Subject: Standby generator set for outdoor sites

Hello,

We build standby power plant for hospitals, cold stores and waterworks. We need a canopied diesel generator set of 350 kVA at power factor 0.8, 400 V, 50 Hz. It stands outdoors, starts on a contact from the site's changeover panel and may run for days. We expect to build 150 a year.

The engine is settled by contract: six cylinders, 12.8 L, 343 kW at 1,500 rpm, 1,295 kg dry, 52 L/h at three-quarter load, at most 10 kPa exhaust back pressure. Its SAE 1 housing takes a 511.2 mm spigot and twelve M10 on 530.2 mm. Its SAE 14 flywheel takes a 466.7 mm disc and eight M12 on 438.15 mm, 25.4 mm deep. Our own winders must be able to strip and rewind the generator end from drawings that we own.

Limits for travelling are 4.8 m long, 1.7 m wide and 2.5 m high. Ready to run, it may weigh 5 t, and it must lift from one crane hook without a spreader frame.

It should run 8 hours at three-quarter load on its own fuel, over a bund of at least 110% of the tank. It must give full load at 40 °C, meet IP23, and stay under 75 dB(A) at 7 m. Daily checks and filter changes are done from the sides, behind locks. The site's cables come up from a duct under one end: two flexible 120 mm² single cores a pole, with M10 lugs.

We aim at a works cost of 60,000 euros, engine included, and tooling must earn its money back within two years. Our shop and its regular suppliers cover machining, casting, forging, presses, sheet and plate work, welding, plastics and rubber moulding, extrusions, coil winding, coating and electronics.

Regards,
Head of product, standby power

## Design

**What the engine allows**

The brief asks for 350 kVA, which is 280 kW. The engine gives 343 kW. I allow 10 kW for a belt-driven fan and 21 kW for alternator losses, which leaves 312 kW. So I rate the set at 385 kVA: 308 kW, and 385,000 / (1.732 × 400) = 556 A. The crank torque is 343,000 / 157 = 2,180 N m.

For 8 hours I need 8 × 52 = 416 L of usable fuel. For lifting I take the full 5 t, on slings at 45 degrees.

**One line of air, with the fuel underneath**

I put everything in one line: outlet grilles, cooling pack, engine, alternator, intake chamber. Cool air rises through the floor at the alternator end, passes three lined splitters, cools alternator and engine, and leaves through the radiator.

The silencer could lie on the roof. But the roof is at 2,200 mm, and a 340 mm silencer on it makes 2,540 mm, which is over the travelling limit. It goes inside, across the outlet chamber above the radiator, and only the tail pipe comes through.

The tank could stand beside the engine. 515 L in a space 2.5 m long and 0.6 m high is 0.34 m thick. That fits within 1.7 m, but it closes one side to the filters. So the tank lies flat in the skid. It is 1,272 × 2,896 mm inside. The suction pipe ends 13.5 mm above the floor, which leaves about 50 L unused and 465 L usable.

The skid is its own bund. Rails, cross channels and a 1.5 mm tray are seal-welded together. I count 573 L, 111% of the tank's 515 L. Five baffles tie the flat lid to the floor.

**Carrying and lifting the power unit**

Engine and alternator bolt together and stand on six rubber mounts. With 950 kg budgeted for the alternator, that is 2,245 × 9.81 / 6 = 3.7 kN a mount on average. I expect 4.5 kN at the worst one and buy 5 kN mounts. Three box bearers of 200 × 50 × 5 mm carry them across the tank. With 4.5 kN at each mount a bearer sags about 1.6 mm. It starts 11.5 mm above the lid, so about 10 mm stay free.

Four lifting eyes on the skid would need a spreader frame to keep the slings off the canopy. Instead a portal rises from the rails inside the centre posts and carries two lugs in a gutter between the roofs. At 5 t each lug sees 24.5 kN upward and 24.5 kN inward, 75 mm above its root. The root is 100 × 25 mm: 24,500 × 75 / 41,667 + 24,500 / 2,500 = 54 MPa, against 235 MPa yield.

**A generator end that winders can open**

A bought alternator would be the easy choice at 150 a year. It fails the demand for our own drawings and rewinding, so I design one: four poles, brushless, with a single bearing. A second bearing would need a flexible coupling and more length. Instead two 2 mm steel discs bolt the rotor to the flywheel. At the hub's edge the shear is 2,400 / (2π × 0.085² × 0.004) = 13 MPa at peak torque, and the discs still flex to take up misalignment. Torsional vibration of crankshaft and rotor, which can tire the discs, is still to be calculated.

The air gap is only 2 mm. The frame is a rolled 5 mm shell with six bars and two end rings, and the rings are bored true to the core after all welding. The adaptor and the rear shield are iron sand castings. Each combines flange, spigot and eight air windows, and whether their patterns pay within two years is still to be costed. The stator needs about 800 laminations, or 120,000 a year, so a stamping tool looks worthwhile there, but needs the same sum.

Each phase leaves by two 120 mm² cables at 278 A each and goes to a 630 A breaker. The 30 × 10 mm copper bars run at 556 / 300 = 1.9 A/mm². The cables hang in loops, so the alternator can rock on its mounts.

**A canopy without press tools**

Pressed or moulded panels would need large tools for 150 sets a year. The cost aim and the two-year rule decide for 1.5 mm DC01 sheet, laser-cut and folded. The wall panels are 50 mm deep pans that bolt flange to flange, which makes them stiff without a separate frame and leaves room for 40 mm of foam. Most of the roof gets 60 mm. Skid and tank are mostly cut and folded S235. Most of these pieces therefore share the laser, the brakes and one coating line.

Four doors give openings of 895 × 1,450 mm. Behind them are filters, dipstick, batteries and controls. Radiator and splitters come out through screwed end panels.

The outlet grilles have 840 holes of 35 × 21 mm, or 0.62 m². The floor has about 0.80 m². Guard slots are 8 mm wide and keep 20 mm from what turns.

I buy what specialists make in numbers: cooling pack, fan, mounts, breaker, controller, charger, batteries, hinges, latches and seals.

**Order of assembly**

1. Weld and coat the skid; fit feet, tested tank, bearers and mounts.
2. Build the stator and bolt on the adaptor; balance the wound rotor, thread it in and fit the rear shield.
3. Couple alternator and engine through the adaptor's windows, and lower both onto the mounts.
4. Add the cooling frame with silencer, then guards, batteries, hoses and pipes.
5. Fit cabinet, cables and portal.
6. Bolt on walls with doors hung, floors, splitters, gutter and roofs.
7. Close the ends, fill and test.

**Check against the brief**

- **Rating:** 385 kVA against 350, met on the power balance. Exciter, regulator and the temperature after days of running are only calculated, so all three need a bench test.
- **Engine faces:** met, with a 511.1 mm spigot and 466.6 mm discs.
- **Rewinding:** met for stripping, as the adaptor and the rear shield unbolt from the frame. To rewind, the winders also need a sheet with turns, wire sizes and connections, which is still to be drawn up.
- **Size:** met. 4,309 mm over screw heads, 1,542 mm over hinges, 2,271 mm with the rain flap shut. Running, the open flap reaches about 2,425 mm.
- **Mass:** met, but heavier than planned. My budget was 3,535 kg dry. The parts add up to about 4,030 kg, and fuel, oil and coolant bring that to about 4.57 t. The mounts may carry more than planned, so their loads are to be weighed against 5 kN. If all 495 kg of excess sat on them, the worst would see 4.5 × 2,740 / 2,245 = 5.5 kN, and stronger mounts would be needed.
- **Lifting:** met on the sums that follow; a proof lift is to be done. The centre of gravity lies about 120 mm behind the lugs, so the set hangs roughly 5 degrees out of level. In lugs 15 mm thick that would add about 45 MPa of sideways bending at the roots, or some 135 MPa in all. S235 breaks at 360 MPa, 2.7 times that, and lifting gear is asked for 4. So the lugs are 25 mm thick: 54 + 45 × (15/25)² = 70 MPa, which leaves 5.1 times. The lean also bends the uprights. Where they begin to widen, 1,325 mm below the eyes, the pull runs 116 mm off their middle. At 120 × 12 mm they would see 24,500 × 116 / 28,800 + 24,500 / 1,440 = 116 MPa. So they are 150 mm wide: 24,500 × 116 / 45,000 + 24,500 / 1,800 = 77 MPa, which leaves 4.7 times.
- **Running time:** 465 / 52 = 8.9 hours, met.
- **Bund:** 573 L for 515 L of fuel, or 111%, met on level ground. The room in which the tank stands counts in. Only 6 L are to spare, so the first bund is to be measured by filling it.
- **Back pressure:** estimated at 6.8 kPa of 10, to be tested.
- **Full load at 40 °C:** to be tested. The fan guard is the tightest place, with 0.53 m² open. First the pressure drop of the whole air line must be set against the fan's curve.
- **75 dB(A):** to be tested. No baffle stands behind the outlet grilles, so that end is the risk. If it is too loud, lined baffles must go in there.
- **IP23:** missed as drawn. The first digit must stop a 12.5 mm ball, and the outlet grilles' holes are 35 × 21 mm. They need a mesh or narrower holes, whose drag counts in the cooling. Rain is to be tested.
- **Service from the sides:** met for filters and oil, through four locked doors, but not yet shown for coolant. Coolant is topped up from the right front door, with the engine cold and the stop button pressed, by a hand pump and hose that are to go with each set, but aren't in the model yet. That spares anyone the climb of 2.2 m to the hatch in the roof, which serves the first filling. The expansion tank's cap lies 0.67 m in from the door, just above the charge air pipe; that reach is to be tried. Should it prove too far, only the hatch is left, which misses the brief; the filler must then move nearer the door.
- **Start contact:** met, with terminals in the cabinet.
- **Site cables:** met, but their lugs sit only 128 mm above the cable comb, so stiff cores won't do.
- **Cost and tooling payback:** not costed. Parts, hours and tools must be added up before release. Folded sheet, shared machines and bought units serve the cost aim. The home-made alternator and nearly 1,700 pieces to fit work against it.

Two more weak spots remain. In a dead short I estimate that the alternator sustains only 0.9 kA, so the breaker is set to trip on the first 5 kA. A distant short may stay below that setting, and 0.9 kA is only 1.4 times the breaker's 630 A. So the controller opens it too, by the shunt trip, when more than 700 A flow for 4 s. A short to earth can make metal on the site live until it is cut off, and IEC 60364-4-41 allows 5 s for that on cables that feed a panel. Most motors start within 4 s; one that draws more than 700 A for longer needs a soft starter. Even if all 21 kW of loss arose in the stator's 145 kg of winding, 0.9 kA would warm it meanwhile by only 21 × (900/556)² × 4 / (145 × 0.39) = 4 K. Before a set feeds a site, a short on the test bench must show that the 0.9 kA hold and that this trip opens the breaker within 5 s. One resistor on the regulator board is estimated at 147 °C of its 150 °C. That is too close for an estimate, so the regulator's bench test must measure it at full load in air of 40 °C. If it does run that hot, a larger resistor must replace it.

design.py (build123d, millimetres) builds the pieces and their assembly, and ends with product, the parts list, where each made piece names the folder of its shop programs. Its other words: bodies: what moves as one, the first standing still; joins: how the copies of a body hold; joints: a tree, each at 0 in the pose drawn; stops: copies that meet at the end of a range; couples: gears, screws, belts and cables; order: each copy with the way it comes from, and how far; show: about six seconds of the product at work; yearly: how many are made in a year; spec: the ratings, loads, sizes and flows of such a product; drives: what moves each axis; tools: tool points with their payload; harnesses: wires and cables with their ends, holds and runs, cut to length. Part 1 of 9:

FILE: design.py
"""Canopied diesel generator set, 385 kVA, 400 V, 50 Hz.

x runs across the set, y from the outlet grilles to the intake chamber, z up. The controls are on the left (-x) side.
A panel is built on its outer face (z = 0), with its metal and flanges toward +z.
"""

import math

from build123d import *


# Canopy
LENGTH, WIDTH = 4300, 1500
HALF = WIDTH / 2
DECK, EAVE = 230, 2120  # foot and top of the walls
WALL_H = EAVE - DECK
SHEET = 1.5
BEND_R, LONG_BEND_R = 4, 6  # inside radii: panels; roofs, tray and tank
WALL = 50  # depth of the wall pans
BOLT_IN = 28  # from the outer face to the bolts in the flanges
BOLT_X = HALF - BOLT_IN
POST_Y, POST_W, POST_TOP = 1790, 250, 2065
BAY_W, SILL_TOP, BAY_H = 895, 350, 1450  # door openings
BAY_TOP, BAY_MID = SILL_TOP + BAY_H, SILL_TOP + BAY_H / 2
POST_Y0, POST_Y1 = POST_Y - POST_W / 2, POST_Y + POST_W / 2
FRONT_SEAM, REAR_SEAM, INTAKE_SEAM = POST_Y0 - BAY_W, POST_Y1 + BAY_W, 3300
CHIN = 200  # bevel under the intake chamber
SEAL_LIP = 25
SILL_BOLT_Z, HEADER_BOLTS_Z, SEAM_BOLTS_Z = 295, (1860, 2000), (340, 900, 1460, 2020)
FRONT_FEET_Y, REAR_FEET_Y, INTAKE_FEET_Y = (570, 700), (2900, 3210), (3400,)
FRONT_HEADS_Y, REAR_HEADS_Y, INTAKE_HEADS_Y = (130, 660), (2900, 3170), (3450, 4150)
BAY_BOLTS = (250, BAY_W - 250)
POST_BOLTS = (80, POST_W - 80)
FLOOR_BOLTS_Y, SCREEN_BOLTS_Y = (90, 250), (3560, 3800, 4040)
LINING, LINING_EDGE = 40, 4  # thickness; from a panel's outline
HEAD_NOTCH, SPANNER_NOTCH, HINGE_NOTCH = (26, 20), (44, 34), (76, 36)  # in the linings, along and in from a panel's edge: at bolts set before lining, after it, and at the hinges' screws
KEEPER_T, KEEPER_H, KEEPER_LAP = 4, 40, 13

# Roof
ROOF_H, ROOF_LIP, ROOF_BEVEL, ROOF_FLANGE = 80, 35, 80, 40
RIB_FLANGE, RIB_HALF, RIB_BOLT_IN, RIB_BOLTS_X = 40, 695, 22, (-350, 0, 350)
ROOF_SEAL_T, ROOF_SEAM = 3, 2  # closed-cell foam between two roofs, free and squeezed
RIBS_Y = ((0, 490, 1190, POST_Y0), (*(POST_Y1 + k * 565 for k in range(3)), INTAKE_SEAM), (INTAKE_SEAM + ROOF_SEAM, 3800, LENGTH))  # of each roof
ROOF_LINING, ROOF_LINING_HALF, ROOF_REBATE = 60, 705, (38, 21)  # its ends are rebated under the bevels
RIB_LINING = (30, 10)  # wide and thick
GABLE_OUT = SHEET + ROOF_SEAM  # the roofs reach so far over the gutter
GABLE_DROP = 18  # their gables hang so far into it and shed the rain past its walls
OVERHANGS_Y = ((0, GABLE_OUT), (GABLE_OUT, 0), (0, 0))  # of each roof, at its front and rear
SEAM_CAP_W, SEAM_CAP_LEG = 60, 70  # over the seam between middle and rear roof
HATCH_Y, HATCH, HATCH_HOLE, HATCH_SCREWS, HATCH_T, HATCH_FRAME_T = 750, 300, 240, 250, 4, 8  # over the coolant cap

# End walls
END_HALF, PANEL_GAP, END_FLANGE = 698, 3, 25
STRIP_H = 258
GRILLE_H = (WALL_H - STRIP_H) / 2
END_PANEL_H = (WALL_H - CHIN) / 2
END_SCREW_X, END_SCREW_IN = 682, 50
BACKING_X0, BACKING_X1, BACKING_END = 665, 744, 6
GRILLE_HOLE, GRILLE_PITCH, GRILLE_COUNT = (35, 21), (40, 25), (14, 6)
FIELD_X, FIELD_PITCH = 300, 236
FIELD_W, FIELD_H = (GRILLE_PITCH[k] * (GRILLE_COUNT[k] - 1) + GRILLE_HOLE[k] for k in (0, 1))
LOWER_FIELDS = [191 + k * FIELD_PITCH for k in range(3)]
UPPER_FIELDS = [221 + k * FIELD_PITCH for k in range(2)]
RAIN_W, RAIN_L, RAIN_ANGLE, RAIN_DROP = FIELD_W + 11, 150, 55, 3  # the throats, 0.69 m2, are wider than the holes, 0.62 m2
SPLITTER_W, SPLITTER_D, SPLITTER_T, SPLITTER_FEET = 500, 50, 1, (-180, 180)
SPLITTER_Y = RIBS_Y[2][1] + RIB_BOLT_IN
FLOOR_HALF = HALF - 6
ENTRY_AT, ENTRY_WAY, ENTRY_PLATE, ENTRY_PLATE_T = (-540, 3590), (260, 115), (310, 155), 3  # the site's cables come up through the intake floor

# Doors
DOOR_GAP, DOOR_D, DOOR_LIP = 3, 36, 25
DOOR_CAP_FOOT, DOOR_CAP_PLAY = 16, 0.2  # channels close the top and bottom of each door
HINGE_Z, HINGE_H, HINGE_T, HINGE_LEAVES = 612, 80, 11, (-38, 60)
HINGE_SCREWS_X, HINGE_SCREWS_Y = (-22, 44), (-24, 24)
LATCH_X = BAY_W - 83  # spindle, from the hinge line
LATCH_FACE = [(-66, -68), (60, -47), (60, 47), (-66, 68)]
LATCH_DISH = [(-44, -41), (40, -34), (40, 34), (-44, 41)]
LATCH_STUDS = [(-35, -53), (-35, 53)]
CAM_REACH, CAM_T, SPINDLE_SQUARE = 79, 8, 8
CAM_BACK = WALL + KEEPER_T + CAM_T
STIFFENER_X, STIFFENER_W, STIFFENER_D, STIFFENER_FOOT = 545, 100, 30, 16
DOOR_LINING_EDGE, LATCH_NOTCH = 29, (65, 75)  # the lining lies between the lips, and keeps clear of the latch

# Skid
SKID_Y0, SKID_Y1, SKID_H = 335, 3500, 160
SKID_Z = DECK - SKID_H
RAIL_T, RAIL_R, RAIL_W, RAIL_LIP, RAIL_TAPER = 5, 6, 95, 45, 450
WEB_X = HALF - RAIL_W
GUSSET_Y = SKID_Y1 - 12
FEET_X, FEET_Y, FOOT_BOLTS, FOOT_PLATE = 712, (640, 2745), (-77, 77), 6
FOOT_TOP, FOOT_TREAD, FOOT_PLATE_L = (70, 80), (62, 70), 186  # of the block, across and along the set
EARTH_Y, EARTH_Z, BOND_Y = 2980, 115, 2880  # the site's earth stud; the set's own bonds
CROSS_T, CROSS_W, CROSS_H, TANK_REST_H = 4, 50, 156, 70
FRONT_CROSS_W, FRONT_CROSS_H = 30, 165  # set back between the rails
TRAY_T, TRAY_Y0 = 1.5, 380  # tray, rails and cross channels are seal-welded into a bund of 573 L, 49 L of it free round the tank
TANK_Y0, TANK_Y1, TANK_HALF, TANK_T = 500, 3400, 638, 2  # 515 L to the foot of the filler neck, under 33 L of air (6%)
RUNNER, RUNNER_X, RUNNER_Y = (40, 2600, 3), 610, 1920  # the tank stands on two rubber strips, so that water drains from under it
TANK_Z0, TANK_Z1 = SKID_Z + TRAY_T + RUNNER[2], SKID_Z + CROSS_H
TANK_PLAY, LID_EAR, LID_BOLT, LID_BOLTS_X = 8, 58, 38, (-540, -180, 180, 540)
LID_T = 2.5
TANK_BAFFLES_Y, BAFFLE_SNIPE, BAFFLE_GAP = (960, 1420, 1930, 2435, 2915), 20, 0.2
PLUG_WELD_D, PLUG_WELD_IN, PLUG_WELD_PITCH, PLUG_WELDS = 10, 15, 100, 12  # they stay the lid on each baffle's flange; the tank is leak tested at 5 kPa
BRIDGE_AT, BRIDGE_W, BRIDGE_L = (-500, 3170), 220, 440  # carries the site's cables from the entry plate to the plinth
FILLER, SENDER, PUMP_OUT = (520, 2330), (520, 2490), (600, 2410)
VENTS = ((-535, 575), (535, 3350))  # in opposite corners, so that one stays in the air on sloping ground
FUEL_PIPES = ((470, 1480), (470, 1380))  # supply, return
DIP_L, DIP_FOOT, PUMP_OUT_FOOT = 200, 90, 81
FILLER_D, FILLER_BORE, FILLER_H, FILLER_THREAD, FILLER_RELIEF = 60, 50, 180, 16, (57, 5)
FILLER_DIP = 9  # below the lid: fuel backs up the neck and trips the nozzle before the tank is brim full
SENDER_BOSS_D, SENDER_BOSS_H, SENDER_THREAD, PORT_PITCH, TANK_PIPE = 55, 15, 36, 2, (12, 9)
GASKET_T, PORT_GASKET = 2, 1.7  # flat rubber gaskets, free and squeezed
DRAIN, DRAIN_BOSS, DRAIN_THREAD, DRAIN_WASHER_T = (632, 3300), (28, 12, 18, TRAY_T), (12, 1.5), 1.5  # of the spill tray
PIPE_BOSS = (32, 12, 20, LID_T)  # diameter and height of the boss, and of its spigot
VENT_RISE, VENT_MOUTH_X, VENT_MOUTH_Z, VENT_R = 200, 635, 330, 30  # the vents rise above the filler neck, and end over the bund, too high to siphon
BEARER_W, BEARER_H, BEARER_T, BEARER_HALF = 200, 50, 5, 698
PACKER_W, PACKER_L, PACKER_T = 30, 180, 10  # under the bearers' ends: sagging 1.6 under the power unit, they clear the tank's lid by 10
BEARER_TOP = DECK + PACKER_T + BEARER_H
BEARER_BOLT_X, BEARER_BOLTS_Y = 684, (-75, 75)
COOLER_BEARER_Y, MOUNTS_Y, MOUNT_X = 430, (855, 2100, 2700), 320
PAD_T, PAD_PLUG_WELDS = 12, (-28, 28)  # the tapped pads lie inside the bearers, plug-welded under their top wall
MOUNT_D, MOUNT_H, MOUNT_BASE, MOUNT_STUD, MOUNT_BASE_BOLTS, MOUNT_TOP_BOLTS = 100, 32, 3, 32, (-75, 75), (-35, 35)
BRACKET_L, BRACKET_W, BRACKET_H, BRACKET_T, BRACKET_SOCKET = 90, 150, 50, 6, 32  # box section between each foot and its mount; the hole for the socket spanner
SOLE_Z, SOLE_T = BEARER_TOP + MOUNT_H + BRACKET_H, 12
PLINTH_BOLTS, BATTERY_TRAY_BOLTS = ((-662, 65), (-415, 65)), ((-570, -53), (-450, -53))  # on a bearer
UPRIGHT_W, UPRIGHT_T, UPRIGHT_Z0 = 150, 12, 100
UPRIGHT_BOLTS = [(y, z) for y in (-35, 290) for z in (130, 165)]  # astride the centre of gravity, 120 behind the lugs
UPRIGHT_FOOT = [(320, UPRIGHT_Z0), (320, 195), (180, 225), (UPRIGHT_W / 2, 800)]  # its rear edge
BEAM, BEAM_T, BEAM_TOP = 100, 6, POST_TOP - 15
LUG_X, LUG_W, LUG_T, LUG_EYE = 560, 100, 25, 75
LUG_SLOT, LUG_TAIL = LUG_T + 0.4, 10  # the lugs pass through the beam and are welded to both its walls
LUG_SEAL_RIM, LUG_SEAL_T, LUG_SEAL_GRIP = 20, 6, 1.5

# Engine: its origin is the crank axis at the face of the flywheel housing
FACE_Y, CRANK_Z = 2045, 700
SAE_BORE, SAE_CIRCLE = 511.2, 530.2  # SAE 1 housing
DISC_D, DISC_CIRCLE, DISC_DEPTH = 466.7, 438.15, 25.4  # SAE 14 flywheel
BLOCK_FRONT, BLOCK_REAR, BLOCK_DECK, HEAD_TOP, SUMP_RAIL = -1195, -165, 422, 590, -180
BLOCK_HALF, CRANKCASE_HALF, HEAD_HALF, SUMP_HALF, TIMING_CASE_Y = 170, 200, 165, 160, -125
CYLINDER_PITCH = 168
CYLINDERS_Y = [-260 - k * CYLINDER_PITCH for k in range(6)]
MANIFOLD_X, MANIFOLD_Z, EXHAUST_PORTS_Y, SLIP_JOINTS_Y = -229, 485, [max(y, -1040) - 10 for y in CYLINDERS_Y], (-539, -875)
FAN_RISE, FAN_D, FAN_SEAT, FAN_CIRCLE = 340, 890, -1385, 100
BELT_Y, BELT_W, BELT_T, CRANK_PULLEY, FAN_PULLEY = -1277, 32, 5, 180, 200
PULLEY_SEAT = BELT_Y + BELT_W / 2 + 6.1  # the shoulders behind the wheels
CHARGING_AXIS, CHARGING_D, CHARGING_END, CHARGING_PULLEY, CARRIER_T = Vector(295, 0, 90), 140, -1075, 60, 20  # charging alternator
TENSIONER_AXIS, TENSIONER_PIVOT, TENSIONER_WHEEL, WHEEL_SHAFT = Vector(-105, 0, 170), Vector(-115, 0, 240), 64, 17  # on the belt's slack run
STARTER_AXIS, SOLENOID_AXIS, SOLENOID_D = Vector(280, 0, -20), Vector(295, 0, 62), 60
GOVERNOR_AT, GOVERNOR = Vector(BLOCK_HALF, -880, 285), (240, 210, 40)  # the engine's control unit
FUEL_FILTER_AT, SEPARATOR_AT = Vector(270, -675, 200), Vector(270, -555, 200)
DRAIN_PUMP_AT, DIPSTICK_AT = Vector(240, -940, -150), Vector(235, -800, 110)
TURBO_X, TURBO_Z, TURBO_BEARING_Y = -400, 382, -564
EXHAUST_Y, EXHAUST_FOOT = -835, 487
OIL_FILTER_X, OIL_FILTER_Z, FILTERS_Y = -290, 30, [-637 - k * 110 for k in range(3)]
CORE_PLUGS = [(-465, 0), (-470, -135), (-290, 0)]
PUMP_AXIS, THERMOSTAT_AT = Vector(-215, 0, 160), Vector(-205, -1178, 482)
CLEANER_Y, CLEANER_Z, CLEANER_R, CLEANER_STRAPS_X = 215, 670, 160, (-161, 150)
HOT_X, HOT_Z0, HOT_Z1, CHARGE_D = -450, 850, 510, 90  # charge pipe: at the compressor and at the cooler
COLD_X, COLD_Y, COLD_Z = 290, 1050, 1570
TOP_HOSE_X, TOP_HOSE_Z, LOW_HOSE_X, LOW_HOSE_Z, COOLANT_D = -300, 1555, -220, 335, 50  # at the radiator
ENGINE_OUTLET, PUMP_INLET = (-215, 772, 1290), (-240, 1032, 720)  # mouths of their stubs on the engine; the hoses keep 25 from what rocks against them
HOSE_GRIP = 0.6  # a hose's bore is this much under its stub
BEAD_H, BEAD_W, BEAD_IN, T_CLAMP_W = 2.5, 8, 8, 19  # SAE J1231 hose beads on all charge air pipes and stubs
HEATER, HEATER_PORTS_Y, HEATER_BOLTS_Y = (-350, 1090, 315), (1030, 1110), (985, 1020)
HEATER_FEED, HEATER_RETURN, FILL_PIPE, FUEL_Z = (-300, 920, 1078), (-230, 1110, 560), (-400, 756, 1215), 925
FEED_SLANT = 25  # of the elbow that takes the heater's hose
HEAD_BLEED, TANK_BLEED, BLEED_D, BLEED_STUB = (-200, 883, 1270), (-35, 745, 1512), 12, 23  # mouths of the bleed hose's stubs
HEADER_TANK, HEADER_WALL, HEADER_CAP_X = ((-185, 215), (560, 705), (1535, 1655)), 4, 85  # filled cold to z 1600, 15 over the radiator's top, under 3 L of air
HEADER_LOBE, HEADER_SEAM, HEADER_SUMP = ((-75, 205), 805, 1634), 1582, (35, 762, 1486)  # the lobe: across, rear and top; the foot of the sump under it
LEVEL_SWITCH, LEVEL_SOCKET = (-140, 725, 1558), (-60, 824, 1312)  # where its lead leaves the switch; on the cylinder head
HEADER_ARMS_X, HEADER_ARM_W, RADIATOR_VENT = (-55, 75), 30, (0, 400, 1635)  # the radiator carries the tank, and vents into its air space
BELT_GUARD = [(-60, -165), (158, -165), (158, 416), (100, 460), (-100, 460), (-158, 416), (-380, 150), (-380, 40)]  # its outline, seen from the engine
BELT_GUARD_SEAM, BELT_GUARD_NOSE = [(0, -220), (0, FAN_RISE), (125, 490)], 185  # between its halves; how far along its sides the nose parts
BELT_GUARD_D, BELT_GUARD_LIP, BELT_GUARD_BOLT_OUT = 128, 40, 24
BELT_GUARD_FIXINGS = {1: (45, 465), 5: (85, 285), 7: (70, 320)}  # the sides that have a lip, and how far along them the bolts stand

# Cooling frame
COOLER_HALF, COOLER_Y0, COOLER_Y1, COOLER_TOP = 550, 340, 520, 1585
COOLER_POST_T, COOLER_POST_TOP, COOLER_BOLT_X = 3, 1970, 578
COOLER_PAD_T = 4  # rubber between posts and coolers takes up their tolerance and their growth
COOLER_SLEEVE, COOLER_SLEEVE_FLANGE = (16, 10.5, 10.5), (30, 3)  # diameter, bore, length; diameter, thickness. The bolts clamp these, which squeeze the rubber by 0.5
PACK_HALF = COOLER_HALF - COOLER_PAD_T
RADIATOR_BOLTS, AIR_COOLER_BOLTS = ((395, 370), (395, 1545)), ((482, 520), (482, 1495))
BULKHEAD_TOP, BULKHEAD_BOLTS_Z, SHROUD_BOLTS_Z = EAVE - 3.5, (400, 1865), (650, 1040, 1430)
FAN_Z = CRANK_Z + FAN_RISE
SHROUD_H, SHROUD_D, FAN_GUARD_W, FAN_GUARD_D = 940, 105, 475, 85
GUARD_SLOT = 8  # ISO 13857: stops a finger 20 short of what turns
FAN_GUARD_BOLT_X, FAN_GUARD_BOLTS_Z = 495, (-380, 380)
FAN_GUARD_T, FAN_GUARD_SEAM, FAN_GUARD_EDGE, FAN_GUARD_LAP, FAN_GUARD_PLAY = 3, 246, 18, 97, 0.2
FAN_SLOT_L, FAN_SLOT_PITCH, FAN_SLOT_ROWS = 69, (11, 75), 12  # a bar between two slots bears 180 N
GUARD_RIB_X, GUARD_RIB_T = 58, 6
LAP_BOLTS_X, LAP_BOLT_IN, SHROUD_STRIP = (22, 135), 84, (310, 25, 8)  # the inner guards lap over the shroud, and are bolted to tapped strips in it

# Exhaust
PIPE_D, PIPE_WALL, ELBOW_R, LAGGING, LAGGING_LAP = 114.3, 2, 152, 13, 38
FLANGE_D, FLANGE_T, FLANGE_CIRCLE = 190, 10, 160
BELLOWS_H, EXHAUST_GASKET = 186, 2
SILENCER_D, SILENCER_T, SILENCER_HALF, SILENCER_Y, SILENCER_Z = 340, 2, 530, 305, 1860
SILENCER_END_T, SILENCER_PLATE_T, SILENCER_GUSSET_T = 3, 2, 4
CAN_D, CAN_T, CAN_HALF, PACKING_HALF = 280, 1.5, 497, 270  # the gas runs in a slotted can; the wool round it keeps the shell near 100 C
CAN_SLOT, CAN_SLOT_PITCH, STUB_END = (5, 70), 84, 110  # inlet and tail pipe end so far from the axis
SILENCER_FOOT_T, SILENCER_FOOT_H, SILENCER_BOLTS_Z, SILENCER_SLIDE = 5, 300, (-85, 85), 6  # its slots let it slide so far each way
INLET_FLANGE_Y, TAIL_X, TAIL_TOP, COLLAR_D, COLLAR_T = 590, 400, 2260, 170, 2
TAIL_D = 140  # also of the silencer's core tube: 0.49 kg/s of gas meet 6.8 kPa in all; the engine bears 10
SILENCER_DRAINS_X = (TURBO_X - CAN_SLOT_PITCH / 2, TAIL_X + CAN_SLOT_PITCH / 2)  # a condensate plug under the lowest slot of each chamber
INLET_COLLAR_T = 3

# Alternator: z runs along the shaft from the face of the flywheel housing
FRAME_Z0, FRAME_Z1, FRAME_BORE, SHELL_T = 200, 900, 600, 5
FRAME_R = FRAME_BORE / 2 + SHELL_T
RING_D, RING_T, RING_BORE, RING_CIRCLE = FRAME_BORE - 0.4, 20, 520, 556  # faced, bored and tapped true to the core's bore after all welding
CORE_Z0, CORE_L, CORE_D, CORE_BORE, AIR_GAP = 335, 400, 570, 370, 2
SLOTS, SLOT_W, SLOT_D, SLOT_NECK, SLOT_WEDGE_W, SLOT_WEDGE_T = 48, 12, 50, 2, 11.8, 2.5
LINER_T, LINER_R, CUFF = 0.3, 0.7, 6  # liners and wedges stand a cuff out of the core
LINER_L = CORE_L + 2 * CUFF
OVERHANGS, END_WINDING_R = (95, 115), 245
AUXILIARY_SLOTS, AUXILIARY_SIDE, AUXILIARY_HEAD = 12, (6, 1), (2, 40)  # the regulator's own winding lies under every fourth wedge: wide and thick there; thick and long at its ends
AUXILIARY_TAIL, AUXILIARY_ANGLE = (10, 4), 15.5 * 360 / SLOTS  # its four ends are laced to the end winding, between two slots: wide and thick
POLE_W, SHOE_W, SHOE_R, COIL_BUILD, CORE_SEAT = 130, 210, 140, 32, 110
DAMPER_D, DAMPER_CIRCLE, DAMPER_ANGLES, DAMPER_PLATE_T, DAMPER_PROUD = 8, 345, (-24, -12, 0, 12, 24), 5, 3
SUPPORT_D, SUPPORTS_Y = 16, (-42, 0, 42)
BAR_PLAY, SUPPORT_PLAY = 0.1, 0.5  # of all bars in the core; of the supports in the damper plates
POLE_WEDGE_L, POLE_WEDGES_Z = 50, (75, 275)
DISC_T, HUB_D, HUB_BORE, HUB_END, HUB_CIRCLE, PILOT_D, CLAMP_RING_T = 2, 170, 90, 70, 130, 60, 6
HUB_Z0 = 2 * DISC_T - DISC_DEPTH
KEY_W, KEY_H, KEY_L, KEY_SINK, KEY_Z = 25, 14, 70, 9, 25
EXCITER_Z, EXCITER_L, EXCITER_D, EXCITER_BORE, EXCITER_CIRCLE, EXCITER_SEAT, EXCITER_OVERHANG = 860, 85, 320, 202, 298, 90, 22
EXCITER_COIL_BUILD = 18
MAGNET, MAGNET_SEAT = (3, 15, 50), EXCITER_BORE / 2 + 3.5  # in the faces of two like poles they give 5% of the full flux, from which the voltage builds up
RECTIFIER_Z, RECTIFIER_D, RECTIFIER_T, RECTIFIER_SEAT = 975, 190, 12, 84
DIODE_R, DIODE_H, DIODE_PITCH, LINK_T = 68, 30, 20, 2
LEAD_HOLE, LEAD_ANGLE, FIELD_LEAD_CIRCLE, PHASE_LEAD_CIRCLE = 14, 52, 128, 160
LEAD_BUSH, LEAD_BUSH_PROUD = (LEAD_HOLE - 0.2, 10), 3  # insulating tubes, glued in, carry the leads through the steel
BALANCE_WEIGHT, BALANCE_THREAD = (25, 8), 14  # both ends of the coil supports are tapped M8 for weights: the wound rotor is balanced in these two planes to G2.5
ROTOR_FAN_R, ROTOR_FAN_T, ROTOR_FAN_BOSS, ROTOR_FAN_SEAT, BLADES, BLADE_H = 235, 6, (95, 10), 105, (12, 150, 228, 7.5), 100
BAR_R, BAR_T, BAR_W, BAR_L = 284.6, 15, 30, FRAME_Z1 - FRAME_Z0 - 2 * RING_T  # the bars lie on flats of the core; the shell goes on with its seam open, is drawn tight and welded
BEARING_Z, BEARING = 1050, (70, 150, 35)  # 6314, sealed, with C3 play, on an m5 seat
BEARING_SEAT_R = (BEARING[1] + 0.03) / 2  # H7: the outer ring floats against the wave washer
CIRCLIP_GROOVE, O_RING_GROOVE = (67, 2.65), (155, 3.8)  # DIN 471 70 x 2.5; cord 3
ADAPTOR_WALL, ADAPTOR_FLANGES, ADAPTOR_BORES, AIR_GUIDE_T = 11, (14, 15), (245, 192), 7
SHIELD_R, SHIELD_RIM, SHIELD_END, SHIELD_FLANGE, SHIELD_WALL = 255, 300, 1080, 18, 8
SPIGOT_H, SPIGOT_PLAY, CAST_R = 6, 0.1, 3
REGISTER_H = 4  # the lips of the shield's pillars centre the exciter field; they are turned with the bearing seat
ROTOR_FAN_BORE = ROTOR_FAN_SEAT + SPIGOT_PLAY
LEAD_WINDOW = (112, 133.5, 712, 868)  # in the shell: from and to an angle, from and to z
FOOT_PLATE_T, SADDLE_Y, FRAME_EARTH = 10, 66, (270, -250)  # saddles and eye; the earth point in a saddle
SCREEN_T, SCREEN_ARC = 1, 178
SHRINK = 0.08  # interference of the shrunk seats
FRAME_EYE_Z = 430
BOX_Z0, BOX_Z1, BOX_HALF, BOX_TOP = 615, 995, 220, 530
BOX_FOOT, BOX_STEP_Z, BOX_FLOOR = 228, 890, 318  # behind the step the box overhangs the rear shield, which gives the cables room for their loops
BOX_SCREWS_Y, BOX_LID_SCREWS_X, BOX_SCREW_IN = ((260, 480), (340, 480)), (-150, 150), 14  # in the front, and in the end
BOARD_X, BOARD_Y, BOARD_W, BOARD_T, BOARD_BOLTS = 20, 380, 100, 20, (-30, 30)  # the terminal board
TERMINALS_Z, TERMINAL_BAR, TERMINAL_BOLT = (800, 850, 900, 950), (200, 40, 10), 80  # U, V, W, N
REGULATOR_AT, REGULATOR_SIZE, REGULATOR_TERMINALS = (-115, 440), (150, 110), {"sensing": (70, 19), "auxiliary": (69, -24), "field": (-25, -50)}
BUS_VOLTS, FIELD_VOLTS, FIELD_AMPS = 81, 40, 2.9  # the auxiliary winding's 69 V, rectified; the exciter field at full load

# Control cabinet
CABINET_X, CABINET_Y, CABINET_Z = -640, 2128, 460
CABINET_W, CABINET_H, CABINET_D, STILE, CAP_H = 555, 1105, 250, 26, 32
PLINTH_L, PLINTH_T = 682, 3
MID_RAIL = (612, 662)
LEAF_D = 15  # depth of the cabinet's door and cover
SMALL_HINGE_H, SMALL_HINGE_T, SMALL_HINGE_SCREW = 40, 6, (13, 11)
CABINET_HINGES_Y, CABINET_LOCK = (735, 1003), (487, 865)
CONTROLLER_AT, BREAKER_AT = (275, 952), (276, 326)
COVER_SCREWS = [(x, y) for x in (50, CABINET_W - 50) for y in (48, 598)]
CAP_SCREW, MID_SCREWS_Y, MID_SCREW_IN = 14, 632, 97
BREAKER_BACK, POLE_PITCH, TERMINAL_REACH, TERMINAL_PAD, NEUTRAL_X, EARTH_BAR_X = 115, 45, 112, 88, 105, 150
BREAKER_SCREWS = [(x, y) for x in (-22.5, 22.5) for y in (-70, 70)]
HAT_W, HAT_T, HAT_BOLT_X, HAT_BOLTS_Y, CONTROL_PLATE_Y = 400, 2, 222, (-70, 70), 870
BUSBAR, LOAD_BAR_L, NEUTRAL_BAR_L, EARTH_BAR_L, EARTH_PILLARS_Y = (30, 10), 110, 400, 200, (-70, -20)
LINE_BAR_RISE, LINE_BAR_REACH, SENSE_RISE, NEUTRAL_SENSE = 122, (127, 82, 37), 104, 335  # the line bars turn back, each less far than the last
CT_RISES = (32, 63, 32)
BAR_CLAMP, BAR_CLAMP_BOLT_X, LINE_SUPPORT_BACK = (160, 14, 10), 72, 12  # insulating combs hold the bars 15 apart
LOAD_SUPPORT_Y, LINE_SUPPORT_Y = -137, 200  # from the breaker's middle
RAIL_AT, RAIL_L, RAIL_SCREWS = (296, 960), 300, (-137.5, 137.5)  # DIN rail 35 x 7.5
RELAY_BOARD_AT, RELAY_BOARD_SIZE = (160, 750), (150, 100)
RELAY_PLUGS = {"engine": (40, -40), "sender": (10, -40), "trip": (-10, -40), "controller": (65, 0), "stop": (40, 40)}
CABINET_FOOT_IN, CABINET_FOOT, CABINET_FOOT_T = (40, 45), (58, 220, 40), 3  # angles welded into the shell take the foot bolts
CABINET_FEET = [(x, z) for x in (CABINET_FOOT_IN[0], CABINET_W - CABINET_FOOT_IN[0]) for z in (CABINET_FOOT_IN[1], CABINET_D - CABINET_FOOT_IN[1])]
INSULATOR_H, CONTROL_PLATE_D = 40, 25
BARRIER_TOP, BARRIER_FRONT, BARRIER_FLANGE, BARRIER_T = 655, 22, 30, 2  # over the live bars, from wall to wall
GROMMETS, GROMMET_HOLE = {"sensing": (300, 80), "transformers": (26, 85), "engine": (120, 205), "signals": (155, 175), "heater": (195, 222)}, 20
CONTROL_FACE = CABINET_D - SHEET - CONTROL_PLATE_D
STOP_Z, STOP_CUP_THREAD = 1407, 9

# Batteries
BATTERY, BATTERY_LID, BATTERY_X, BATTERY_PITCH = (220, 466, 207), 13, -510, 504
BATTERY_CLAMPS_Y = [MOUNTS_Y[1] + BATTERY_TRAY_BOLTS[0][1] - k * BATTERY_PITCH for k in range(3)]
BATTERY_TRAY_T = 3
POST_X, POST_END, POST_H, POST_FEET = -65, 45, 17, {"minus": 17.9, "plus": 19.5}  # battery posts, taper 1 in 9
ISOLATOR_Y, ISOLATOR_Z, ISOLATOR_STAND, ISOLATOR_BRACKET_T = 1675, 720, 110, 3

# Wiring
POWER_CABLE, STARTER_CABLE, ENGINE_CABLE, MAINS_CABLE, SIGNAL_CABLE = 16.7, 13.3, 11, 7.1, 6.1  # across: 120 mm2, 70 mm2, 6 x 1.5 screened, 3 x 1.5, 2 x 1
GLAND_PLATE_T, GLAND_PAIR, POWER_GLAND = 5, (-23, 23), 32  # glands M32 take any 120 mm2 core, from 15 to 21 across
LUGS = {120: (20, 15.5, 30, 4.5, 62), 70: (16, 11.5, 24, 4, 50)}  # by mm2: barrel, its bore, palm width and thickness, hole to mouth
PCB_T, PCB_HOLE_IN, STANDOFF_H = 2.4, 6, 10
WASHER_T, RING_LUG_T = 2.5, 1
RING_LUG = (18, 5, 16, 26)  # M10 for 2.5 mm2: ring, barrel, and the barrel's ends from the hole
BEARER_CLIPS_X, CLIP_TAB = (-200, 25, 250), 16


# Features that many pieces share. Each works on the BuildPart that calls it.

X, Y, Z = Vector(1, 0, 0), Vector(0, 1, 0), Vector(0, 0, 1)
CUT = Mode.SUBTRACT
ON_BASE = (Align.CENTER, Align.CENTER, Align.MIN)
BOTH = (-1, 1)


def block(xs, ys, zs, radius=0, along=None, mode=Mode.ADD):
    """A block between limits; radius rounds all its edges, or those along an axis."""
    body = Solid.make_box(*(abs(b - a) for a, b in (xs, ys, zs)), Plane((min(xs), min(ys), min(zs))))
    add(body.fillet(radius, body.edges().filter_by(along) if along else body.edges()) if radius else body, mode=mode)


def boss(d, starts, way, length, mode=Mode.ADD):
    """Cylinders that stand on the points."""
    with Locations(*[Plane(Vector(p), z_dir=way) for p in starts]):
        Cylinder(d / 2, length, align=ON_BASE, mode=mode)


def drill(d, starts, way, depth):
    boss(d, starts, way, depth, CUT)


def pierce(d, points, way=Z, reach=7):
    """Holes through the sheet that lies at the points."""
    drill(d, [Vector(p) - way * reach for p in points], way, 2 * reach)


def blind_threads(d, core, points, way, depth):
    """Tapped holes, drilled half their size deeper."""
    drill(d, points, way, depth)
    drill(core, points, way, depth + d / 2)


def circle_of(d, count, z=0, start=0):
    """Points on a pitch circle about z."""
    return [Vector(d / 2, 0, z).rotate(Axis.Z, start + 360 * k / count) for k in range(count)]


def rounded_polygon(corners):
    """A polygon in the sketch; a third number rounds that corner."""
    shape = Polygon(*[c[:2] for c in corners], align=None, mode=Mode.PRIVATE).face()
    for u, v, radius in (c for c in corners if len(c) > 2):
        shape = shape.fillet_2d(radius, [shape.vertices().sort_by_distance((u, v, 0))[0]])
    add(shape)


def turned(profile, mode=Mode.ADD, on=Plane.XY):
    """A body of revolution from (radius, height) points, about the plane's normal."""
    with BuildSketch(Plane(on.origin, on.x_dir, -on.y_dir)) as section:
        rounded_polygon(profile)
    revolve(section.sketch, Axis(on.origin, on.z_dir), mode=mode)


def tube(d, bore, length, z=0):
    turned([(bore / 2, z), (d / 2, z), (d / 2, z + length), (bore / 2, z + length)])


def pipe(points, d, bore, radius, mode=Mode.ADD):
    """A pipe or hose through the points, bent to the radius."""
    points = [Vector(p) for p in points]
    with BuildLine() as path:
        FilletPolyline(*points, radius=radius)
    with BuildSketch(Plane(points[0], z_dir=points[1] - points[0])) as section:
        Circle(d / 2)
        if bore:
            Circle(bore / 2, mode=CUT)
    sweep(section.sketch, path.wire(), mode=mode)


def hose_bead(end, inward):
    """The bead near the end of a charge air pipe; the clamp sits behind it."""
    r = CHARGE_D / 2
    turned([(r - 1, BEAD_IN - BEAD_W / 2 - 1), (r + BEAD_H + 1, BEAD_IN, 3), (r - 1, BEAD_IN + BEAD_W / 2 + 1)], on=Plane(Vector(end), z_dir=inward))


def plate(corners, t, z=0, radius=0, mode=Mode.ADD):
    """A flat plate with this outline."""
    with BuildSketch(Plane.XY.offset(z)) as outline:
        Polygon(*corners, align=None)
        if radius:
            fillet(outline.vertices(), radius)
    extrude(outline.sketch, t, dir=Z, mode=mode)


def oblong(x0, x1, y0, y1):
    """Corners whose sides are bottom, right, top and left, in this order."""
    return [(x0, y0), (x1, y0), (x1, y1), (x0, y1)]


def flange(edge, span, flat, angle, t, r):
    """A bend and its flat leg. The edge's x points out of the sheet, y through it, z along it. Gives the leg's far edge."""
    hinge = Axis(edge.origin + edge.y_dir * (t + r if angle > 0 else -r), edge.z_dir * math.copysign(1, angle))
    with BuildSketch(Plane(edge.origin, edge.y_dir, edge.x_dir)) as root:
        Polygon(*oblong(0, t, *sorted(span)), align=None)
    revolve(root.sketch, hinge, abs(angle))
    about = Axis((0, 0, 0), hinge.direction)
    way = edge.x_dir.rotate(about, abs(angle))
    extrude(root.sketch.rotate(hinge, abs(angle)), flat, dir=way)
    return Plane(hinge.position + (edge.origin - hinge.position).rotate(about, abs(angle)) + way * flat, way, edge.z_dir)


def pan(corners, depths, lips=None, t=SHEET, r=BEND_R, spans=None):
    """A sheet with these outside corners, counter-clockwise, and a flange of the given depth on each side (0: none).

    lips: {side: (width, ends)} folds that flange again, over the sheet or, with a negative width, away from it.
    spans: {side: ends} shortens a flange. ends are two points on that side, or None for all of it.
    """
    lips, spans = lips or {}, spans or {}
    corners = [Vector(c) for c in corners]
    outs = [(b - a).normalized().cross(Z) for a, b in zip(corners, corners[1:] + corners[:1])]
    backs = [(r + t) * bool(depth) for depth in depths]
    flat = []
    for k, corner in enumerate(corners):
        m, n = outs[k - 1], outs[k]
        flat.append(corner - (n.cross(Z) * backs[k - 1] - m.cross(Z) * backs[k]) / m.cross(n).Z)
    plate([(p.X, p.Y) for p in flat], t)
    for k, depth in enumerate(depths):
        if not depth:
            continue
        edge = Plane(flat[k], outs[k], outs[k].cross(Z))
        whole = spans.get(k, (flat[k], flat[(k + 1) % len(flat)]))
        along = lambda ends: [(Vector(p) - flat[k]).dot(edge.z_dir) for p in ends or whole]
        rim = flange(edge, along(None), depth - (r + t) * (1 + (k in lips)), 90, t, r)
        if k in lips:
            width, ends = lips[k]
            flange(rim, along(ends), width - r - t if width > 0 else -width - r, math.copysign(90, width), t, r)


def perforate(centres, size, t=SHEET, on=Plane.XY):
    """Punched rectangular holes."""
    with Locations(on), Locations(*[(x, y, t / 2) for x, y in centres]):
        Box(*size, t + 1, mode=CUT)


def socket(mouth, wide, high, deep):
    """The shroud that takes a plug of this size; the mouth's z points out. A deep one has a tongue between its pins."""
    below = (Align.CENTER, Align.CENTER, Align.MAX)
    with Locations(mouth):
        Box(wide + 4, high + 4, deep + 8, align=below)
        Box(wide + 0.6, high + 0.6, deep + 0.2, align=below, mode=CUT)
    if deep > 8:
        with Locations(mouth.offset(-4)):
            Box(wide / 2, 2, deep, align=below)


def grid(at, pitch, count):
    return [(at[0] + (i - (count[0] - 1) / 2) * pitch[0], at[1] + (j - (count[1] - 1) / 2) * pitch[1]) for i in range(count[0]) for j in range(count[1])]


def box_section(w, h, wall, half_length):
    """Rectangular hollow section along x."""
    with BuildSketch(Plane.YZ) as section:
        RectangleRounded(w, h, 2 * wall)
        RectangleRounded(w - 2 * wall, h - 2 * wall, wall, mode=CUT)
    extrude(section.sketch, half_length, both=True)


def other_hand(piece):
    with BuildPart() as part:
        mirror(piece, Plane.YZ)
    return part.part


def plain_tube(d, bore, length):
    with BuildPart() as part:
        tube(d, bore, length)
    return part.part


def round_bar(d, length):
    with BuildPart() as part:
        Cylinder(d / 2, length)
    return part.part


def slab(w, h, t):
    with BuildPart() as part:
        Box(w, h, t, align=ON_BASE)
    return part.part


# Standard parts

HEXAGONS = {5: (8, 3.5, 4.7), 6: (10, 4, 5.2), 8: (13, 5.3, 6.8), 10: (16, 6.4, 8.4), 12: (18, 7.5, 10.8), 16: (24, 10, 14.8)}  # across flats, head, nut


def hexagon(flats, height, z=0, mode=Mode.ADD):
    with BuildSketch(Plane.XY.offset(z)) as outline:
        RegularPolygon(flats / 2, 6, major_radius=False)
    extrude(outline.sketch, height, mode=mode)


def make_bolt(d, length):
    """ISO 4017. In tapped holes they are set with medium thread lock, unless the joint carries current."""
    with BuildPart() as part:
        hexagon(*HEXAGONS[d][:2])
        boss(d, [(0, 0, 0)], -Z, length)
    return part.part


def make_nut(d):
    with BuildPart() as part:
        hexagon(HEXAGONS[d][0], HEXAGONS[d][2])
        Hole(d / 2)
    return part.part


def make_locking_nut(d):
    flats, _, high = HEXAGONS[d]
    with BuildPart() as part:
        hexagon(flats, high)
        with Locations((0, 0, high)):
            Cone(0.47 * flats, 0.4 * flats, 0.3 * d, align=ON_BASE)
        Hole(d / 2)
    return part.part


CAPTIVE_WASHER = (20, 1.6)  # conical, for M10; drawn pressed flat


def make_washer_nut():
    with BuildPart() as part:
        Cylinder(CAPTIVE_WASHER[0] / 2, CAPTIVE_WASHER[1], align=ON_BASE)
        hexagon(HEXAGONS[10][0], HEXAGONS[10][2], CAPTIVE_WASHER[1])
        Hole(5)
    return part.part


def make_terminal_screw():
    with BuildPart() as part:
        Cylinder(CAPTIVE_WASHER[0] / 2, CAPTIVE_WASHER[1], align=ON_BASE)
        hexagon(*HEXAGONS[10][:2], CAPTIVE_WASHER[1])
        boss(10, [(0, 0, CAPTIVE_WASHER[1])], -Z, 25)
    return part.part


def make_weld_nut():
    with BuildPart() as part:
        Cylinder(11.25, 2.75, align=ON_BASE)
        hexagon(13, 10)
        Hole(4)
    return part.part


CLINCH_D, CLINCH_SHANK = 8.7, 0.9


def make_clinch_nut():
    with BuildPart() as part:
        tube(11, 6, 4)
        tube(CLINCH_D, 6, CLINCH_SHANK, -CLINCH_SHANK)
    return part.part


def make_serrated_screw():
    """The teeth under its flange lock it, and earth the cover that it holds; they are left off"""
    with BuildPart() as part:
        Cylinder(7, 1.1, align=ON_BASE)
        hexagon(10, 6)
        boss(6, [(0, 0, 0)], -Z, 12)
    return part.part


RIVET_NUT_D, RIVET_NUT_L, RIVET_NUT_THREAD = 11, 15, 10


def make_rivet_nut():
    """As set, flush with the wall; the bulge behind the wall is left off"""
    with BuildPart() as part:
        tube(RIVET_NUT_D, 8, RIVET_NUT_L, -RIVET_NUT_L)
        drill(9, [(0, 0, 0)], -Z, RIVET_NUT_L - RIVET_NUT_THREAD)
    return part.part


def make_panel_screw():
    with BuildPart() as part:
        Cylinder(7.5, 4.4, align=ON_BASE)
        with Locations((0, 0, -3)):
            Sphere(8.2, mode=Mode.INTERSECT)
        Cylinder(8.9, 1.2, align=ON_BASE)
        boss(8, [(0, 0, 0)], -Z, 16)
        hexagon(5, 2.6, 1.8, CUT)
    return part.part


def make_pan_screw(d, length, head, high):
    with BuildPart() as part:
        Cylinder(head / 2, high, align=ON_BASE)
        chamfer(part.edges().sort_by(Axis.Z)[-1], high / 3)
        boss(d, [(0, 0, 0)], -Z, length)
        with Locations(Pos(0, 0, high), Pos(0, 0, high) * Rot(Z=90)):
            Box(d, 1, high, mode=CUT)
    return part.part


def make_cap_screw():
    with BuildPart() as part:
        Cylinder(6.5, 8, align=ON_BASE)
        boss(8, [(0, 0, 0)], -Z, 100)
        hexagon(6, 4.4, 3.6, CUT)
    return part.part


def make_stud():
    with BuildPart() as part:
        Cylinder(3, 16, align=ON_BASE)
    return part.part


def make_hose_clip(d):
    with BuildPart() as part:
        wide, worm, reach = (12, 9, 11) if d > 50 else (9, 5, d / 6)
        tube(d + 1.2, d, wide, -wide / 2)
        block((d / 2 + 0.3, d / 2 + worm), (-reach, reach), (-worm / 2, worm / 2), 2, Axis.Y)
    return part.part


def make_t_bolt_clamp():
    r = CHARGE_D / 2 + 5
    with BuildPart() as part:
        tube(2 * r + 1.2, 2 * r, T_CLAMP_W, -T_CLAMP_W / 2)
        boss(12, [(r + 3.5, y, -T_CLAMP_W / 2) for y in (-17, 17)], Z, T_CLAMP_W)
        boss(6, [(r + 5, -17, 0)], Y, 62)
        boss(11, [(r + 5, 26, 0)], Y, 8)
    return part.part


def make_conical_washer(d):
    """Drawn pressed flat."""
    return plain_tube(2 * d + 4, d + 0.5, WASHER_T)


def make_standoff():
    return plain_tube(7.1, 4, STANDOFF_H)


def make_lug(section, stud):
    """Tubular cable lug: the origin is under its hole, the cable leaves along x."""
    barrel, bore, wide, thick, reach = LUGS[section]
    with BuildPart() as part:
        plate(oblong(1 - wide / 2, wide / 2 + 8, -wide / 2, wide / 2), thick, radius=6)
        turned([(0, wide / 2 + 2), (barrel / 2 - 4, wide / 2 + 2), (barrel / 2, wide / 2 + 12), (barrel / 2, reach), (bore / 2, reach), (bore / 2, reach - 2), (0, reach - 2)], on=Plane((0, 0, barrel / 2), Y, X))
        pierce({10: 10.5, 12: 13}[stud], [(0, 0)])
    return part.part


def make_ring_lug():
    ring, barrel, neck, reach = RING_LUG
    with BuildPart() as part:
        plate(oblong(0, neck + 1, -barrel / 2 - 0.5, barrel / 2 + 0.5), RING_LUG_T)
        tube(ring, 10.5, RING_LUG_T)
        turned([(0, neck), (barrel / 2, neck), (barrel / 2, reach), (0, reach)], on=Plane((0, 0, barrel / 2 + 0.2), Y, X))
        pierce(10.5, [(0, 0)])
    return part.part


GLAND_THREAD = 9


def make_gland(d, cable):
    """Its cap is tightened onto the cable."""
    with BuildPart() as part:
        hexagon(d + 3, 4)
        turned([(0, -GLAND_THREAD), (d / 2, -GLAND_THREAD), (d / 2, d + 4), (d / 2 - 2, d + 6), (0, d + 6)])
        hexagon(d + 3, 0.6 * d, 7)
        Hole(cable / 2)
    return part.part


def make_gland_nut(d):
    with BuildPart() as part:
        hexagon(d + 6, 5)
        Hole(d / 2)
    return part.part


def make_grommet():
    """Its groove lies between z = 0 and the barrier's thickness."""
    r, t = GROMMET_HOLE / 2, BARRIER_T
    with BuildPart() as part:
        turned([(r - 3, -2), (r + 3, -2, 1.5), (r + 3, 0), (r, 0), (r, t), (r + 1, t), (r - 1, t + 3), (r - 3, t + 3)])
    return part.part


def make_cable_clip(cable):
    """Rubber-lined P-clip: the origin is under its screw, the cable runs along y."""
    with BuildPart() as part:
        block((-7, CLIP_TAB), (-6, 6), (0, 2))
        boss(cable + 4, [(CLIP_TAB - 1, -6, cable / 2 + 2)], Y, 12)
        drill(cable, [(CLIP_TAB - 1, -6, cable / 2 + 2)], Y, 12)
        pierce(5.3, [(0, 0)])
    return part.part


TIE_MOUNT_H = 5


def make_tie_mount():
    with BuildPart() as part:
        plate(oblong(-10, 10, -10, 10), 2, radius=2)
        block((-5, 5), (-5, 5), (0, TIE_MOUNT_H))
        block((-2.5, 2.5), (-5, 5), (2, 3.7), mode=CUT)
    return part.part


def board_holes(size):
    return grid((0, 0), [side - 2 * PCB_HOLE_IN for side in size], (2, 2))


def circuit_board(size):
    with BuildPart() as part:
        Box(*size, PCB_T, align=ON_BASE)
        pierce(4.3, board_holes(size))
    return part.part


# Skid, tank and lifting portal

WALL_FEET_Y = [*FRONT_FEET_Y, *(FRONT_SEAM + u for u in BAY_BOLTS), *(POST_Y0 + u for u in POST_BOLTS), *(POST_Y1 + u for u in BAY_BOLTS), *REAR_FEET_Y, *INTAKE_FEET_Y]

BEARERS_Y = (COOLER_BEARER_Y, *MOUNTS_Y)
BEARER_HOLES = [(side * BEARER_BOLT_X, y, -BEARER_H / 2) for side in BOTH for y in BEARER_BOLTS_Y]
BEARER_NUTS = [(x, y, BEARER_H / 2) for x, y in PLINTH_BOLTS + BATTERY_TRAY_BOLTS]
BEARER_MOUNT_HOLES = [(side * MOUNT_X, y, BEARER_H / 2) for side in BOTH for y in MOUNT_BASE_BOLTS] + [(side * MOUNT_X + x, 0, BEARER_H / 2) for side in BOTH for x in PAD_PLUG_WELDS]
BRACKET_HOLES = [(0, y, BRACKET_H / 2) for y in MOUNT_TOP_BOLTS]
BEARER_CLIPS = [(x, BEARER_W / 2, BEARER_H / 2 - 20) for x in BEARER_CLIPS_X]
PACKER_HOLES = [(0, y) for y in BEARER_BOLTS_Y]
PAD_THREADS = [(0, y) for y in MOUNT_BASE_BOLTS]
UPRIGHT_THREADS = [(y, z - UPRIGHT_Z0) for y, z in UPRIGHT_BOLTS]
UPRIGHT_BRACKET_THREADS = [(0, ISOLATOR_Z + dz - UPRIGHT_Z0) for dz in (-30, 30)]


def skid_rail():
    """Lipped channel, open outward; x runs along the set from its outlet end."""
    with BuildPart() as part:
        pan(oblong(SKID_Y0, SKID_Y1, 0, SKID_H), (RAIL_W, 0, RAIL_W, 0), {2: (RAIL_LIP, None)}, RAIL_T, RAIL_R)
        with BuildSketch(Plane.XZ):
            Polygon((SKID_Y1 - RAIL_TAPER, RAIL_W), (SKID_Y1, 30), (SKID_Y1, RAIL_W), align=None)
        extrude(amount=-RAIL_T, mode=CUT)
        pierce(11, [(y, SKID_H, BOLT_X - WEB_X) for y in WALL_FEET_Y] + [(BOND_Y, SKID_H, BEARER_BOLT_X - WEB_X)], Y)
        pierce(13.5, [(y + dy, SKID_H, BEARER_BOLT_X - WEB_X) for y in BEARERS_Y for dy in BEARER_BOLTS_Y], Y)
        pierce(13.5, [(y + dy, 0, FEET_X - WEB_X) for y in FEET_Y for dy in FOOT_BOLTS], Y)
        pierce(13.5, [(POST_Y + y, z - SKID_Z) for y, z in UPRIGHT_BOLTS])  # these bolts are set with sealant
    return part.part


def make_rail_right():
    with BuildPart() as part:
        add(skid_rail())
        pierce(13.5, [(EARTH_Y, EARTH_Z - SKID_Z)])  # the earth stud is set with sealant too
    return part.part


def make_rail_left():
    return other_hand(skid_rail())


GUSSET_W, GUSSET_H, GUSSET_SNIPE = RAIL_W - 2 * RAIL_T, SKID_H - 2 * RAIL_T, 10


def gusset(toe):
    """Stands in a rail; its corners are sniped for the bends."""
    wide, high, snipe = GUSSET_W, GUSSET_H, GUSSET_SNIPE
    with BuildPart() as part:
        plate([(snipe, 0), *toe, (wide, high - snipe), (wide - snipe, high), (snipe, high), (0, high - snipe), (0, snipe)], RAIL_T)
    return part.part


def make_rail_gusset():
    return gusset([(25, 0), (GUSSET_W, GUSSET_H - 40)])


def make_foot_gusset():
    """Leads a foot's 13 kN from the lower flange into the web"""
    return gusset([(GUSSET_W, 0)])


def make_rail_end():
    """Closes a rail; it is welded all round and dressed flush."""
    bend = RAIL_R + RAIL_T
    with BuildPart() as part:
        with BuildSketch():
            rounded_polygon([(0, 0, bend), (RAIL_W, 0, 2), (RAIL_W, SKID_H, bend), (0, SKID_H, bend)])
        extrude(amount=RAIL_T)
    return part.part


def make_front_cross_channel():
    with BuildPart() as part:
        pan(oblong(-WEB_X, WEB_X, -BEND_R - CROSS_T, FRONT_CROSS_H), (FRONT_CROSS_W, 0, FRONT_CROSS_W, 0), t=CROSS_T)
    return part.part


def make_cross_channel():
    """Its lower bend lies under the spill tray, whose end butts against the flat of its web."""
    with BuildPart() as part:
        pan(oblong(-WEB_X, WEB_X, -BEND_R - CROSS_T, CROSS_H), (CROSS_W, 0, CROSS_W, 0), t=CROSS_T)
        pierce(11, [(x, CROSS_H, LID_BOLT - TANK_PLAY) for x in LID_BOLTS_X], Y)
    return part.part


def make_tank_rest():
    """Takes the front of the tank's lid; what is spilt runs under it."""
    with BuildPart() as part:
        pan(oblong(-WEB_X, WEB_X, CROSS_H - TANK_REST_H, CROSS_H), (0, 0, CROSS_W, 0), t=CROSS_T)
        pierce(11, [(x, CROSS_H, LID_BOLT - TANK_PLAY) for x in LID_BOLTS_X], Y)
    return part.part


def make_spill_tray():
    """Its ends are welded all along to the cross channels, its flanges to the rails."""
    with BuildPart() as part:
        pan(oblong(-WEB_X, WEB_X, 0, TANK_Y1 + TANK_PLAY - TRAY_Y0), (0, 28, 0, 28), t=TRAY_T, r=LONG_BEND_R)
        pierce(DRAIN_BOSS[2], [(DRAIN[0], DRAIN[1] - TRAY_Y0)])
    return part.part


def make_tank_runner():
    return slab(*RUNNER)


def spigot_boss(d, high, spigot_d, spigot_h, bore):
    with BuildPart() as part:
        tube(d, bore, high)
        tube(spigot_d - SPIGOT_PLAY, bore, spigot_h, -spigot_h)
    return part.part


def make_drain_boss():
    return spigot_boss(*DRAIN_BOSS, DRAIN_THREAD[0])


def make_drain_washer():
    return plain_tube(16, DRAIN_THREAD[0] + 0.2, DRAIN_WASHER_T)


def make_drain_plug():
    with BuildPart() as part:
        Cylinder(8.5, 3, align=ON_BASE)
        hexagon(13, 9)
        boss(DRAIN_THREAD[0], [(0, 0, 0)], -Z, 12)
    return part.part


def make_foot():
    """A tapered block, bonded to its plate."""
    high = SKID_Z - FOOT_PLATE
    with BuildPart() as part:
        for size, z in ((FOOT_TREAD, 0), (FOOT_TOP, high)):
            with BuildSketch(Plane.XY.offset(z)):
                RectangleRounded(*size, 4)
        loft()
        chamfer(part.edges().group_by(Axis.Z)[0], 2)
        plate(oblong(-FOOT_TOP[0] / 2 - 1, FOOT_TOP[0] / 2 + 1, -FOOT_PLATE_L / 2, FOOT_PLATE_L / 2), FOOT_PLATE, high, 5)
        pierce(13.5, [(0, y, SKID_Z) for y in FOOT_BOLTS])
    return part.part


def make_tank_tub():
    with BuildPart() as part:
        high = TANK_Z1 - TANK_Z0
        pan(oblong(-TANK_HALF, TANK_HALF, 0, TANK_Y1 - TANK_Y0), (0, high, 0, high), t=TANK_T, r=LONG_BEND_R)
    return part.part


def make_tank_end():
    with BuildPart() as part:
        plate(oblong(TANK_T - TANK_HALF, TANK_HALF - TANK_T, TANK_T, TANK_Z1 - TANK_Z0), TANK_T)
        fillet(part.edges().filter_by(Axis.Z).group_by(Axis.Y)[0], LONG_BEND_R)
    return part.part


def make_tank_baffle():
    """A beam from wall to wall, welded to both, to the floor and to the lid; fuel and air pass its sniped corners."""
    half, low, high, snipe = TANK_HALF - TANK_T - BAFFLE_GAP, TANK_T, TANK_Z1 - TANK_Z0, BAFFLE_SNIPE
    with BuildPart() as part:
        pan(oblong(snipe - half, half - snipe, low, high), (25, 0, 25, 0), t=TANK_T)
        for side in BOTH:
            root, tip = side * (half - snipe), side * half
            plate([(root, low + snipe / 2), (tip, low + snipe), (tip, high - snipe), (root, high - snipe / 2)][::side], TANK_T)
        pierce(70, grid((0, high / 2), (200, 0), (6, 1)))
    return part.part
